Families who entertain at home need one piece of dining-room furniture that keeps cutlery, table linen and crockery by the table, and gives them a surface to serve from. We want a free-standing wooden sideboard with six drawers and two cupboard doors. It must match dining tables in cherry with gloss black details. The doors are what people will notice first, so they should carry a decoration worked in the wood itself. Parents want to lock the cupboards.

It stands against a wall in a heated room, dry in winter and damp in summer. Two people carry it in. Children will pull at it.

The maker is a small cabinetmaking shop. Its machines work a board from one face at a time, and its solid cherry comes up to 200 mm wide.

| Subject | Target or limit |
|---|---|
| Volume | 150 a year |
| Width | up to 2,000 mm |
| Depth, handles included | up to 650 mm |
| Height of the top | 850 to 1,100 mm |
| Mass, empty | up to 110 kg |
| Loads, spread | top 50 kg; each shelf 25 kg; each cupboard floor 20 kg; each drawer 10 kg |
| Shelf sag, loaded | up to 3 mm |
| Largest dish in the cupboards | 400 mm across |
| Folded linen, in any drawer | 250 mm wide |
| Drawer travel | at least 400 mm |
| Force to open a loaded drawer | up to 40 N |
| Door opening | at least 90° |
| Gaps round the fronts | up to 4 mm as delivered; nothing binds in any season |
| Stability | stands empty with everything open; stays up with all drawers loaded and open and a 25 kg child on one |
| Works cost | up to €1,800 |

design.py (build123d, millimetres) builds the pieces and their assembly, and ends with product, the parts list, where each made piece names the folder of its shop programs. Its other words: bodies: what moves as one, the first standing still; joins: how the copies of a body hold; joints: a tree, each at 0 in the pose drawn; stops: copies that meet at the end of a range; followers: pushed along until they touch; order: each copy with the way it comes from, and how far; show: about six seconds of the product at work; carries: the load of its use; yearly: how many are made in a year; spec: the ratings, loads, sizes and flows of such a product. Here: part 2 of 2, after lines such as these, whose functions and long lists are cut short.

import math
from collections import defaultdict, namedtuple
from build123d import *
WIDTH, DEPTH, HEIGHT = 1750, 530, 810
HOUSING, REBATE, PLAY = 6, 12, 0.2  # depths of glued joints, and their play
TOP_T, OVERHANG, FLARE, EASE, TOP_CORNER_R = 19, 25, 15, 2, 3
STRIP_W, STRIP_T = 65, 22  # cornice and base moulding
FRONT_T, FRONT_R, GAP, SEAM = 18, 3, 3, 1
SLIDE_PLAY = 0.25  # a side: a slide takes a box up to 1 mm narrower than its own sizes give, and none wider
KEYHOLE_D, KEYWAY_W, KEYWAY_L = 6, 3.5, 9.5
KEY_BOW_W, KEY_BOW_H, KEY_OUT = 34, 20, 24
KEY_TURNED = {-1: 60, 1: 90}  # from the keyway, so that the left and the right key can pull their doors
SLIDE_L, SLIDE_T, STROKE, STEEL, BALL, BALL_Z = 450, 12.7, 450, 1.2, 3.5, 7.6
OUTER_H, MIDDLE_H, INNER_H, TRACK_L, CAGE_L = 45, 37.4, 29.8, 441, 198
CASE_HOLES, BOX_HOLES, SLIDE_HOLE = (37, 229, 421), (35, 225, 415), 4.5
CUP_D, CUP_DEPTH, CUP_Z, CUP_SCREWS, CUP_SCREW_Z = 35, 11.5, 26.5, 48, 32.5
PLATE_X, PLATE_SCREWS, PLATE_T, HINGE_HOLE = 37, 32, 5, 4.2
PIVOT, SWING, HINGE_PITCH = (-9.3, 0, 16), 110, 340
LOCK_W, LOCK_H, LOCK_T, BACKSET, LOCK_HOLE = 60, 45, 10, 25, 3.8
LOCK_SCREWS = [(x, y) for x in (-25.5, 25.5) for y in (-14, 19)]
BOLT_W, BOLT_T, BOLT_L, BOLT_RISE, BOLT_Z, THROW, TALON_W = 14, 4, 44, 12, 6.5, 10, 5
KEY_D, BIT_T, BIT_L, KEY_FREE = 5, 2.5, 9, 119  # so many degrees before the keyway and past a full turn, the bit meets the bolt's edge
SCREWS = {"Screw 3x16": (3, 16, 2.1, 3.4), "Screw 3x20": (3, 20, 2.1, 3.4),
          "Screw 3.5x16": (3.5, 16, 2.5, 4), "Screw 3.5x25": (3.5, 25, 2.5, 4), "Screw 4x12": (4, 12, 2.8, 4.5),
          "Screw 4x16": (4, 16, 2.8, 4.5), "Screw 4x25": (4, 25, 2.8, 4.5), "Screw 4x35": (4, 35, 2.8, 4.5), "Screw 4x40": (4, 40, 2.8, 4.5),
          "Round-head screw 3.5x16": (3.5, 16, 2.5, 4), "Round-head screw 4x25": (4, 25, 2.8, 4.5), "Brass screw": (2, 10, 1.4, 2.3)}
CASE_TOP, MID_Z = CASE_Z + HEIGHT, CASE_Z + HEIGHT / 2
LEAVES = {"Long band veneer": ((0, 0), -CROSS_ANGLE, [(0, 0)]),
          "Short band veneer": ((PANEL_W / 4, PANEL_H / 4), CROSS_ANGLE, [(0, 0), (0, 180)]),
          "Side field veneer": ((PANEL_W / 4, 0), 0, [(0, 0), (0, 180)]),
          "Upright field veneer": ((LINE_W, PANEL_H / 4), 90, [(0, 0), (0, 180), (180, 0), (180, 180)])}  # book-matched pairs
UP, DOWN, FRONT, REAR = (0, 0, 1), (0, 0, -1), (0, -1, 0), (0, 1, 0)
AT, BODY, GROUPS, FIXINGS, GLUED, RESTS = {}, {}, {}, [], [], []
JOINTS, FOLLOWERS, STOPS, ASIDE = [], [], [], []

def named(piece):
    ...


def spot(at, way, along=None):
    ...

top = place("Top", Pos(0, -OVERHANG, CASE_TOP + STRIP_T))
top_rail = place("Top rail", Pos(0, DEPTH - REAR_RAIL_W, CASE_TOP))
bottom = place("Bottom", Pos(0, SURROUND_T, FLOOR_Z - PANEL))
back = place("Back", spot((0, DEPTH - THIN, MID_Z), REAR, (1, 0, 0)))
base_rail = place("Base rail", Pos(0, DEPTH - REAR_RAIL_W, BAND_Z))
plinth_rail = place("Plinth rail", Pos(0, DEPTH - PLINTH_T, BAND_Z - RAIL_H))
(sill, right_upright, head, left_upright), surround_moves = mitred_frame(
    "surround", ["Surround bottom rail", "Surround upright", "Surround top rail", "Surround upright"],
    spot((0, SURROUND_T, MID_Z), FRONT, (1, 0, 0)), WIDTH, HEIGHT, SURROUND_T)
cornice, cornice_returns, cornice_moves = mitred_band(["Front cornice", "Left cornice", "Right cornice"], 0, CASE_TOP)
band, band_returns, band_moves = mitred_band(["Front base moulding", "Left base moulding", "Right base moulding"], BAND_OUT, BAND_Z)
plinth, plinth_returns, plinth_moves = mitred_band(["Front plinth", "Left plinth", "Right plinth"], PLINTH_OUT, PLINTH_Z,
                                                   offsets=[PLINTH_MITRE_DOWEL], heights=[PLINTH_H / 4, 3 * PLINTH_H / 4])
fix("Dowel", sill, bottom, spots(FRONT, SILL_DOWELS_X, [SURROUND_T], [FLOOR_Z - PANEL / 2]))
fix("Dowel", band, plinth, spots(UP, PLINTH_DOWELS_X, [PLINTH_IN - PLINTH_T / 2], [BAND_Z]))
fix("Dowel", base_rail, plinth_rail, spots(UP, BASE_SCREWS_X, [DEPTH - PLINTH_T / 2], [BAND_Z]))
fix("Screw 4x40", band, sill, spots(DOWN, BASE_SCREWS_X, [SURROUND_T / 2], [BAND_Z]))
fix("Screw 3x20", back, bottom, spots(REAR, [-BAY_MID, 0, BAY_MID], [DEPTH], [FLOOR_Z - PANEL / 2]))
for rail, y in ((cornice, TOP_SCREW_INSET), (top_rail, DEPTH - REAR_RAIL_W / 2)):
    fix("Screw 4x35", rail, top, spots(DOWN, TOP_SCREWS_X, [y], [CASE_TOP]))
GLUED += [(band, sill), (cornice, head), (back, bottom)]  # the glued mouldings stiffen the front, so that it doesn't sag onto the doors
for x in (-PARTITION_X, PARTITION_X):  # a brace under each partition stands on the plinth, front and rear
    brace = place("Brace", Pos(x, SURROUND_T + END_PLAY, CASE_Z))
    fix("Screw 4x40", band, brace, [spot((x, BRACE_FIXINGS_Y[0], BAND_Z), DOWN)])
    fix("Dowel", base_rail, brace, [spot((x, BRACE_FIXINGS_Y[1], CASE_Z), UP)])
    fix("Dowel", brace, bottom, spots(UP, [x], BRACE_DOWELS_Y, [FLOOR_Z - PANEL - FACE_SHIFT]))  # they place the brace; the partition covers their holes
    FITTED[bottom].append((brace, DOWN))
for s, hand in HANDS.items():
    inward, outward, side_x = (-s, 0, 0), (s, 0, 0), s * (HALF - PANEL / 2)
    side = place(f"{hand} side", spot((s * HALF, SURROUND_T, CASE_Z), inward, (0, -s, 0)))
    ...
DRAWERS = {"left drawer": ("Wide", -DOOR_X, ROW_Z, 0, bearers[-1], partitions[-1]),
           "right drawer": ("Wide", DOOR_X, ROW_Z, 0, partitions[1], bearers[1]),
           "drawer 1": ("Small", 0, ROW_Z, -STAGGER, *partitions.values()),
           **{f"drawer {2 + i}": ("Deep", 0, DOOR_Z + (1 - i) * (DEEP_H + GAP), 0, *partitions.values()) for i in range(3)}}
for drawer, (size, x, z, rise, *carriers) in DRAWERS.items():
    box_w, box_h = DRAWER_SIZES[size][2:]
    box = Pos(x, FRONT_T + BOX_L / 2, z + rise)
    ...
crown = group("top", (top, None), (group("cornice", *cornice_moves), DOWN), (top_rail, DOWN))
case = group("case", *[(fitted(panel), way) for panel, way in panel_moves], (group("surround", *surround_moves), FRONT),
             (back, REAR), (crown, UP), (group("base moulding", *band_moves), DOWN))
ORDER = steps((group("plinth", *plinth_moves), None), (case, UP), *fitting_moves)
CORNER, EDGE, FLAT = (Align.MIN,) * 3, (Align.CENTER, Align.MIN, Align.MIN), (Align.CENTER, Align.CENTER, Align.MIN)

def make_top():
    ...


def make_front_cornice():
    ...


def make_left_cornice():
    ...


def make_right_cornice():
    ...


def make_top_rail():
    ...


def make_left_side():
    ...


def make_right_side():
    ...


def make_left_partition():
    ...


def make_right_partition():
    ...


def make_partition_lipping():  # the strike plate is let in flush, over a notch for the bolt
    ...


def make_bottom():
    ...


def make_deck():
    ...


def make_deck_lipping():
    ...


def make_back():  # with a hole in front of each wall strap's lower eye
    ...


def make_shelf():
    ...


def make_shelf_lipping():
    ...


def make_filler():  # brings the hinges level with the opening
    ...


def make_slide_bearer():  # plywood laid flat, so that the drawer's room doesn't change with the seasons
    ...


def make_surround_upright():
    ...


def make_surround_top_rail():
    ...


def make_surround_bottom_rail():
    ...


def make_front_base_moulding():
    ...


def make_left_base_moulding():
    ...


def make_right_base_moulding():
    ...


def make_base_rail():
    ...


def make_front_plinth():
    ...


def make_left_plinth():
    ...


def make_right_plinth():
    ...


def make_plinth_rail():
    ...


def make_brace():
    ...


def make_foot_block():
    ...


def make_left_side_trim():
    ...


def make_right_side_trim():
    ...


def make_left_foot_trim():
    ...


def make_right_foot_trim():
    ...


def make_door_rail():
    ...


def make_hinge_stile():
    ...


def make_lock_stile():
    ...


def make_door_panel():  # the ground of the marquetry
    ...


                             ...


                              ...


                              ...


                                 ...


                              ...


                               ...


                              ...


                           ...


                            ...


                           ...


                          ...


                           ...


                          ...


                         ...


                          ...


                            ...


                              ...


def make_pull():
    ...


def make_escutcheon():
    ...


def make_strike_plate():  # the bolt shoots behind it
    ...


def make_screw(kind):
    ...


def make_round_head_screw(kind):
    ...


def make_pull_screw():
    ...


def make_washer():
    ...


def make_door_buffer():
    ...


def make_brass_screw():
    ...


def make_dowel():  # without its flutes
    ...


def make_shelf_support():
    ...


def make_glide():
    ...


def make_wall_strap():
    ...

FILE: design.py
def slide_rail(height, web, lip, turned_in, back, front):
    """A steel channel, its web at z = web and its edges turned in at z = lip."""
    with BuildPart() as rail:
        with BuildSketch(Plane.YZ.offset(back)):
            with Locations((0, (web + lip) / 2)):
                Rectangle(height, abs(lip - web))
                Rectangle(height - 2 * STEEL, abs(lip - web) - 2 * STEEL, mode=Mode.SUBTRACT)
            with Locations((0, lip)):
                Rectangle(height - 2 * (STEEL + turned_in), 3 * STEEL, mode=Mode.SUBTRACT)
        extrude(amount=front - back)
    return rail.part


def ball_rows(x, outer, inner, z=BALL_Z):
    """Where the balls run between two rails of these heights."""
    return Locations(*[spot((x, s * (outer + inner - 2 * STEEL) / 4, z), (1, 0, 0)) for s in (-1, 1)])

def make_slide_case_rail():  # without its soft-close unit
    with BuildPart() as rail:
        add(slide_rail(OUTER_H, 0, SLIDE_T - 1.8, 1.5, -SLIDE_L, 0))
        with ball_rows(TRACK_L / 2 - SLIDE_L, OUTER_H, MIDDLE_H):  # the balls stop at the end of their track
            Cylinder(BALL / 2 + 0.05, TRACK_L, mode=Mode.SUBTRACT)
        with Locations((STEEL / 2 - SLIDE_L, 0, 0)):
            Box(STEEL, OUTER_H / 3, SLIDE_T - 3, align=FLAT)  # the stop at the back
        with Locations(*[(-x, 0, STEEL) for x in CASE_HOLES]):
            Hole(SLIDE_HOLE / 2)
        with BuildSketch():  # slots to set the height
            with Locations(*[(-x - 16, 0) for x in CASE_HOLES[:2]]):
                SlotOverall(10, SLIDE_HOLE, rotation=90)
        extrude(amount=STEEL, mode=Mode.SUBTRACT)
    return rail.part


def make_slide_middle_rail():  # its rows of balls are drawn as bars
    with BuildPart() as rail:
        add(slide_rail(MIDDLE_H, 3.4, SLIDE_T - 1.4, 1.5, 3 - SLIDE_L, -1))
        with Locations(*[(-x, 0, SLIDE_T) for x in CASE_HOLES]):
            Hole(5)  # lets the case rail's screws through
        for s, rails in ((-1, (OUTER_H, MIDDLE_H)), (1, (MIDDLE_H, INNER_H))):
            with ball_rows(s * (SLIDE_L - TRACK_L + CAGE_L / 2) - SLIDE_L / 2, *rails):
                Cylinder(BALL / 2, CAGE_L)
    return rail.part


def make_slide_drawer_rail():  # without the catch that frees the drawer
    with BuildPart() as rail:
        add(slide_rail(INNER_H, SLIDE_T, 5.2, 0, 3 - SLIDE_L, 0))
        with ball_rows(-TRACK_L / 2, MIDDLE_H, INNER_H, BALL_Z - SLIDE_PLAY):
            Cylinder(BALL / 2 + 0.05, TRACK_L, mode=Mode.SUBTRACT)
        with Locations(*[(-x, 0, SLIDE_T) for x in BOX_HOLES]):
            Hole(SLIDE_HOLE / 2)
    return rail.part


def hinge_rib():  # the dovetail on the plate, which the arm slides onto
    with BuildPart() as rib:
        with BuildSketch(Plane.YZ.offset(PLATE_X - 19)):
            Polygon((-3, PLATE_T), (3, PLATE_T), (5, PLATE_T + 4), (-5, PLATE_T + 4), align=None)
        extrude(amount=38)
    return rib.part


def make_hinge_plate():
    with BuildPart() as plate:
        with BuildSketch():
            with Locations((PLATE_X, 0)):
                SlotOverall(PLATE_SCREWS + 14, 14, rotation=90)
                Rectangle(38, 16)
        extrude(amount=PLATE_T)
        with Locations((PLATE_X, -PLATE_SCREWS / 2, PLATE_T), (PLATE_X, PLATE_SCREWS / 2, PLATE_T)):
            CounterSinkHole(HINGE_HOLE / 2, 3.5, counter_sink_angle=90)
        add(hinge_rib())
    return plate.part


def make_hinge_arm():  # without its spring, its damper and the screws that clamp and set it on its plate
    x, _, z = PIVOT
    with BuildPart() as arm:
        with Locations((PLATE_X - 3, 0, PLATE_T)):
            Box(44, 13, 10, align=FLAT)
        add(hinge_rib(), mode=Mode.SUBTRACT)
        with BuildSketch(Plane.XZ):  # the links, drawn as one neck and eye
            Polygon((x - 1.4, z), (x + 0.6, z), (x + 0.6, z + 15), (3, z + 15), (12, 15), (19, 15), (6, z + 20), (x - 1.4, z + 20), align=None)
            with Locations((x, z)):
                Circle(1.5)
                Circle(0.83, mode=Mode.SUBTRACT)
        extrude(amount=3.8, both=True)
    return arm.part


def make_hinge_cup():
    with BuildPart() as cup:
        with BuildSketch(Plane.YZ):
            with Locations((0, CUP_Z)):
                Circle(CUP_D / 2 + STEEL)
            with Locations((0, CUP_SCREW_Z)):
                SlotOverall(CUP_SCREWS + 14, 13)
                with GridLocations(CUP_SCREWS, 0, 2, 1):
                    Circle(HINGE_HOLE / 2, mode=Mode.SUBTRACT)
        extrude(amount=STEEL)
        with Locations(spot((0, 0, CUP_Z), (-1, 0, 0))):
            Cylinder((CUP_D - PLAY) / 2, CUP_DEPTH, align=FLAT)
            Cylinder(CUP_D / 2 - 0.6, 2 * CUP_DEPTH - 1, mode=Mode.SUBTRACT)
        with Locations(spot(PIVOT, REAR)):
            Cylinder(0.8, 27)
    return cup.part


def make_lock_case():  # left-hand, +x up; its sprung lever is inside
    low = Align.CENTER, Align.MAX, Align.MIN
    with BuildPart() as lock_case:
        with Locations((0, BACKSET, 0)):
            Box(LOCK_W, LOCK_H, STEEL, align=low)
            Box(LOCK_W - 18, LOCK_H, LOCK_T, align=low)
        with Locations((BOLT_RISE, BACKSET, BOLT_Z - (BOLT_T + PLAY) / 2)):
            Box(BOLT_W + PLAY, BOLT_L, BOLT_T + PLAY, align=low, mode=Mode.SUBTRACT)
        with Locations((0, 0, STEEL)):  # the bit turns behind the plate, so that the key can pull the door
            Cylinder(KEYWAY_L, LOCK_T - 2 * STEEL, align=FLAT, mode=Mode.SUBTRACT)
        Box(KEYWAY_L, KEYWAY_W, STEEL, align=(Align.MAX, Align.CENTER, Align.MIN), mode=Mode.SUBTRACT)
        Hole(KEY_D / 2 + 0.05)
        with Locations(*LOCK_SCREWS):
            Hole(LOCK_HOLE / 2)
    return lock_case.part


def make_right_lock_case():
    return mirror(make_lock_case(), Plane.YZ)


def make_lock_bolt():
    with BuildPart() as part:
        with BuildSketch():
            with Locations((BOLT_RISE, BACKSET - BOLT_L / 2)):
                Rectangle(BOLT_W, BOLT_L)
            with Locations((0, -THROW / 2)):  # the talon
                Rectangle(2 * KEYWAY_L, TALON_W, mode=Mode.SUBTRACT)
        extrude(amount=BOLT_T / 2, both=True)
    return part.part


def make_key():
    bow_z = -FRONT_T - KEY_OUT
    neck = bow_z + KEY_BOW_H / 2 - 2
    with BuildPart() as part:
        with BuildSketch(Plane.XZ):
            with Locations((0, bow_z)):
                Ellipse(KEY_BOW_W / 2, KEY_BOW_H / 2)
                Ellipse(KEY_BOW_W / 2 - 4, KEY_BOW_H / 2 - 4, mode=Mode.SUBTRACT)
        extrude(amount=1.75, both=True)
        fillet(part.edges().filter_by(GeomType.ELLIPSE), 1.2)
        with Locations((0, 0, neck)):
            Cylinder(KEY_D / 2, LOCK_T - neck, align=FLAT)
        with Locations((0, 0, neck + 5)):
            Torus(KEY_D / 2, 1.5)
        with BuildSketch(Plane.XY.offset(STEEL + PLAY / 2)):  # the bit
            SlotOverall(BIT_L, BIT_T, align=(Align.MAX, Align.CENTER))
        extrude(amount=LOCK_T - 2 * STEEL - PLAY)
    return part.part


def drawn_out(strokes):
    """Each drawer so far out: its two middle rails go half the way."""
    return {joint["name"]: mm / 2 for drawer, mm in strokes.items() for joint in JOINTS if joint["name"].startswith(drawer)}


def copies(piece, part):
    return [AT[name] * part for name in named(piece)]


if __name__ == "__main__":
    assembly = Compound(children=[
        *copies("Top", make_top()),  # Top
        *copies("Front cornice", make_front_cornice()),  # Front cornice
        *copies("Left cornice", make_left_cornice()),  # Left cornice
        *copies("Right cornice", make_right_cornice()),  # Right cornice
        *copies("Surround upright", make_surround_upright()),  # Surround upright
        *copies("Surround top rail", make_surround_top_rail()),  # Surround top rail
        *copies("Surround bottom rail", make_surround_bottom_rail()),  # Surround bottom rail
        *copies("Filler", make_filler()),  # Filler
        *copies("Front plinth", make_front_plinth()),  # Front plinth
        *copies("Left plinth", make_left_plinth()),  # Left plinth
        *copies("Right plinth", make_right_plinth()),  # Right plinth
        *copies("Door rail", make_door_rail()),  # Door rail
        *copies("Hinge stile", make_hinge_stile()),  # Hinge stile
        *copies("Lock stile", make_lock_stile()),  # Lock stile
        *copies("Wide drawer front", make_wide_drawer_front()),  # Wide drawer front
        *copies("Small drawer front", make_small_drawer_front()),  # Small drawer front
        *copies("Deep drawer front", make_deep_drawer_front()),  # Deep drawer front
        *copies("Front base moulding", make_front_base_moulding()),  # Front base moulding
        *copies("Left base moulding", make_left_base_moulding()),  # Left base moulding
        *copies("Right base moulding", make_right_base_moulding()),  # Right base moulding
        *copies("Base rail", make_base_rail()),  # Base rail
        *copies("Left side trim", make_left_side_trim()),  # Left side trim
        *copies("Right side trim", make_right_side_trim()),  # Right side trim
        *copies("Left foot trim", make_left_foot_trim()),  # Left foot trim
        *copies("Right foot trim", make_right_foot_trim()),  # Right foot trim
        *copies("Top rail", make_top_rail()),  # Top rail
        *copies("Slide bearer", make_slide_bearer()),  # Slide bearer
        *copies("Plinth rail", make_plinth_rail()),  # Plinth rail
        *copies("Brace", make_brace()),  # Brace
        *copies("Foot block", make_foot_block()),  # Foot block
        *copies("Left side", make_left_side()),  # Left side
        *copies("Right side", make_right_side()),  # Right side
        *copies("Left partition", make_left_partition()),  # Left partition
        *copies("Right partition", make_right_partition()),  # Right partition
        *copies("Bottom", make_bottom()),  # Bottom
        *copies("Deck", make_deck()),  # Deck
        *copies("Back", make_back()),  # Back
        *copies("Shelf", make_shelf()),  # Shelf
        *copies("Door panel", make_door_panel()),  # Door panel
        *copies("Partition lipping", make_partition_lipping()),  # Partition lipping
        *copies("Deck lipping", make_deck_lipping()),  # Deck lipping
        *copies("Shelf lipping", make_shelf_lipping()),  # Shelf lipping
        *copies("Long band veneer", make_long_band_veneer()),  # Long band veneer
        *copies("Short band veneer", make_short_band_veneer()),  # Short band veneer
        *copies("Side field veneer", make_side_field_veneer()),  # Side field veneer
        *copies("Upright field veneer", make_upright_field_veneer()),  # Upright field veneer
        *copies("Wide box front", make_wide_box_front()),  # Wide box front
        *copies("Small box front", make_small_box_front()),  # Small box front
        *copies("Deep box front", make_deep_box_front()),  # Deep box front
        *copies("Wide box back", make_wide_box_back()),  # Wide box back
        *copies("Small box back", make_small_box_back()),  # Small box back
        *copies("Deep box back", make_deep_box_back()),  # Deep box back
        *copies("Low box side", make_low_box_side()),  # Low box side
        *copies("High box side", make_high_box_side()),  # High box side
        *copies("Wide box bottom", make_wide_box_bottom()),  # Wide box bottom
        *copies("Narrow box bottom", make_narrow_box_bottom()),  # Narrow box bottom
        *copies("Pull", make_pull()),  # Pull
        *copies("Escutcheon", make_escutcheon()),  # Escutcheon
        *copies("Strike plate", make_strike_plate()),  # Strike plate
        *copies("Screw 3x16", make_screw("Screw 3x16")),  # Screw 3x16
        *copies("Screw 3x20", make_screw("Screw 3x20")),  # Screw 3x20
        *copies("Screw 3.5x16", make_screw("Screw 3.5x16")),  # Screw 3.5x16
        *copies("Screw 3.5x25", make_screw("Screw 3.5x25")),  # Screw 3.5x25
        *copies("Screw 4x12", make_screw("Screw 4x12")),  # Screw 4x12
        *copies("Screw 4x16", make_screw("Screw 4x16")),  # Screw 4x16
        *copies("Screw 4x25", make_screw("Screw 4x25")),  # Screw 4x25
        *copies("Screw 4x35", make_screw("Screw 4x35")),  # Screw 4x35
        *copies("Screw 4x40", make_screw("Screw 4x40")),  # Screw 4x40
        *copies("Round-head screw 3.5x16", make_round_head_screw("Round-head screw 3.5x16")),  # Round-head screw 3.5x16
        *copies("Round-head screw 4x25", make_round_head_screw("Round-head screw 4x25")),  # Round-head screw 4x25
        *copies("Pull screw", make_pull_screw()),  # Pull screw
        *copies("Washer", make_washer()),  # Washer
        *copies("Dowel", make_dowel()),  # Dowel
        *copies("Brass screw", make_brass_screw()),  # Brass screw
        *copies("Shelf support", make_shelf_support()),  # Shelf support
        *copies("Glide", make_glide()),  # Glide
        *copies("Door buffer", make_door_buffer()),  # Door buffer
        *copies("Wall strap", make_wall_strap()),  # Wall strap
        *copies("Slide case rail", make_slide_case_rail()),  # Slide case rail
        *copies("Slide middle rail", make_slide_middle_rail()),  # Slide middle rail
        *copies("Slide drawer rail", make_slide_drawer_rail()),  # Slide drawer rail
        *copies("Hinge plate", make_hinge_plate()),  # Hinge plate
        *copies("Hinge arm", make_hinge_arm()),  # Hinge arm
        *copies("Hinge cup", make_hinge_cup()),  # Hinge cup
        *copies("Lock case", make_lock_case()),  # Lock case
        *copies("Right lock case", make_right_lock_case()),  # Right lock case
        *copies("Lock bolt", make_lock_bolt()),  # Lock bolt
        *copies("Key", make_key()),  # Key
    ])

MADE = {
    ("MDF", "gloss black paint"): ["Top"],
    ("cherry", "cherry"): ["Front cornice", "Left cornice", "Right cornice", "Surround upright", "Surround top rail", "Surround bottom rail", "Filler",
             "Front plinth", "Left plinth", "Right plinth", "Door rail", "Hinge stile", "Lock stile",
             "Wide drawer front", "Small drawer front", "Deep drawer front", "Top rail", "Plinth rail", "Brace", "Foot block",
             "Partition lipping", "Deck lipping", "Shelf lipping", *LEAVES],
    ("cherry", "gloss black paint"): ["Front base moulding", "Left base moulding", "Right base moulding", "Base rail", "Left side trim", "Right side trim", "Left foot trim", "Right foot trim"],
    ("plywood", "cherry"): ["Left side", "Right side", "Left partition", "Right partition", "Bottom", "Deck", "Back", "Shelf", "Door panel"],
    ("plywood", "maple"): ["Wide box front", "Small box front", "Deep box front", "Wide box back", "Small box back", "Deep box back",
            "Low box side", "High box side", "Wide box bottom", "Narrow box bottom", "Slide bearer"],
    ("brass CC754S", "polished brass"): ["Pull", "Escutcheon"],
    ("brass C260", "brass"): ["Strike plate"]}
SLIDE = {"bought": "ball-bearing drawer slide 45 x 450, full extension, soft-close, 35 kg", "material": "zinc steel", "finish": "zinc steel"}
HINGE = {"bought": "concealed cup hinge 35 mm, inset, soft-closing, 110 deg, with slide-on plate", "material": "mild steel", "finish": "nickel-plated steel"}
LOCK = {"bought": "cupboard lock 60 x 45, backset 25, one lever, with brass bit key, left- or right-hand", "material": "brass", "finish": "polished brass"}

product = {
    "name": "Sideboard with six drawers and two doors",
    "yearly": 150,
    "pieces": {
        **{piece: {"folder": piece.lower().replace(" ", "_"), "material": material, "finish": finish} for (material, finish), pieces in MADE.items() for piece in pieces},
        **{kind: {"bought": f"WOOD {d}x{length}"} for kind, (d, length, *_) in SCREWS.items() if kind.startswith("Screw")},
        **{kind: {"bought": f"round-head wood screw {d} x {length}", "material": "zinc steel", "finish": "zinc steel", "grams": round(d * d * length / 170, 1),
                  "threads": [{"male": True, "d": d, "pitch": -0.45 * d, "from": [0, 0, 0], "to": [0, 0, -length]}]}
           for kind, (d, length, *_) in SCREWS.items() if kind.startswith("Round")},
        "Pull screw": {"bought": "ISO7045 M4x40"},
        "Washer": {"bought": "large or penny washer M4, 16 x 1.2, zinc steel", "material": "mild steel", "finish": "zinc steel", "grams": 1.8},
        "Door buffer": {"bought": "self-adhesive rubber door buffer 6 x 2", "material": "rubber", "finish": "black rubber", "grams": 0.1},
        "Dowel": {"bought": "wood dowel 8 x 30, beech, fluted", "material": "beech", "finish": "beech", "grams": 1},
        "Brass screw": {"bought": "brass wood screw 2 x 10, raised countersunk head, slotted", "material": "brass", "finish": "polished brass", "grams": 0.3,
                        "threads": [{"male": True, "d": 2, "pitch": -0.9, "from": [0, 0, -1], "to": [0, 0, -10]}]},
        "Shelf support": {"bought": "shelf support with plate, 5 mm pin, 10 x 12, 15 kg", "material": "zamak", "finish": "nickel", "grams": 4},
        "Glide": {"bought": "screw-on furniture glide 20 x 3", "material": "PA6", "finish": "black plastic", "grams": 1},
        "Wall strap": {"bought": "anti-tip furniture strap, webbing 20 x 150, two eyelets, 1000 N", "material": "webbing", "finish": "black plastic", "grams": 5},
        "Slide case rail": {**SLIDE, "grams": 258}, "Slide middle rail": {**SLIDE, "grams": 244}, "Slide drawer rail": {**SLIDE, "grams": 195},
        "Hinge plate": {**HINGE, "grams": 16}, "Hinge arm": {**HINGE, "grams": 40}, "Hinge cup": {**HINGE, "grams": 19},
        "Lock case": {**LOCK, "grams": 60}, "Right lock case": {**LOCK, "grams": 60}, "Lock bolt": {**LOCK, "grams": 20}, "Key": {**LOCK, "grams": 16}},
    "bodies": {body: [name for name in BODY if BODY[name] == body] for body in dict.fromkeys(BODY.values())},
    "joins": [*[[a, b, "glue"] for a, b in GLUED], *[[a, b, "rests"] for a, b in RESTS],
              *[[f.name, piece, "glue"] for f in FIXINGS if f.kind == "Dowel" for piece in (f.through, f.into)]],
    "joints": JOINTS,
    "followers": FOLLOWERS,
    "stops": STOPS,
    "order": ASIDE + ORDER,
    "carries": [{"on": named(piece), "newtons": each * len(named(piece))}
                for piece, each in {"Top": 500, "Shelf": 250, "Wide box bottom": 100, "Narrow box bottom": 100, "Bottom": 400}.items()],
    "spec": {"size": [WIDTH + 2 * OVERHANG, None, CASE_TOP + STRIP_T + TOP_T]},
    "show": [{"move": {"left door": 90, "right door": 90}, "seconds": 1.5},
             {"move": drawn_out({"left drawer": 300, "right drawer": 300, "drawer 2": 150, "drawer 3": 300, "drawer 4": STROKE}), "seconds": 1.5},
             {"move": {"left door": 0, "right door": 0, **drawn_out(dict.fromkeys(DRAWERS, 0))}, "seconds": 1.5},
             {"move": {"left door key": 360 - KEY_TURNED[-1], "right door key": 360 - KEY_TURNED[1]}, "seconds": 0.8},
             {"move": {"left door key": 0, "right door key": 0}, "seconds": 0.7}],
}
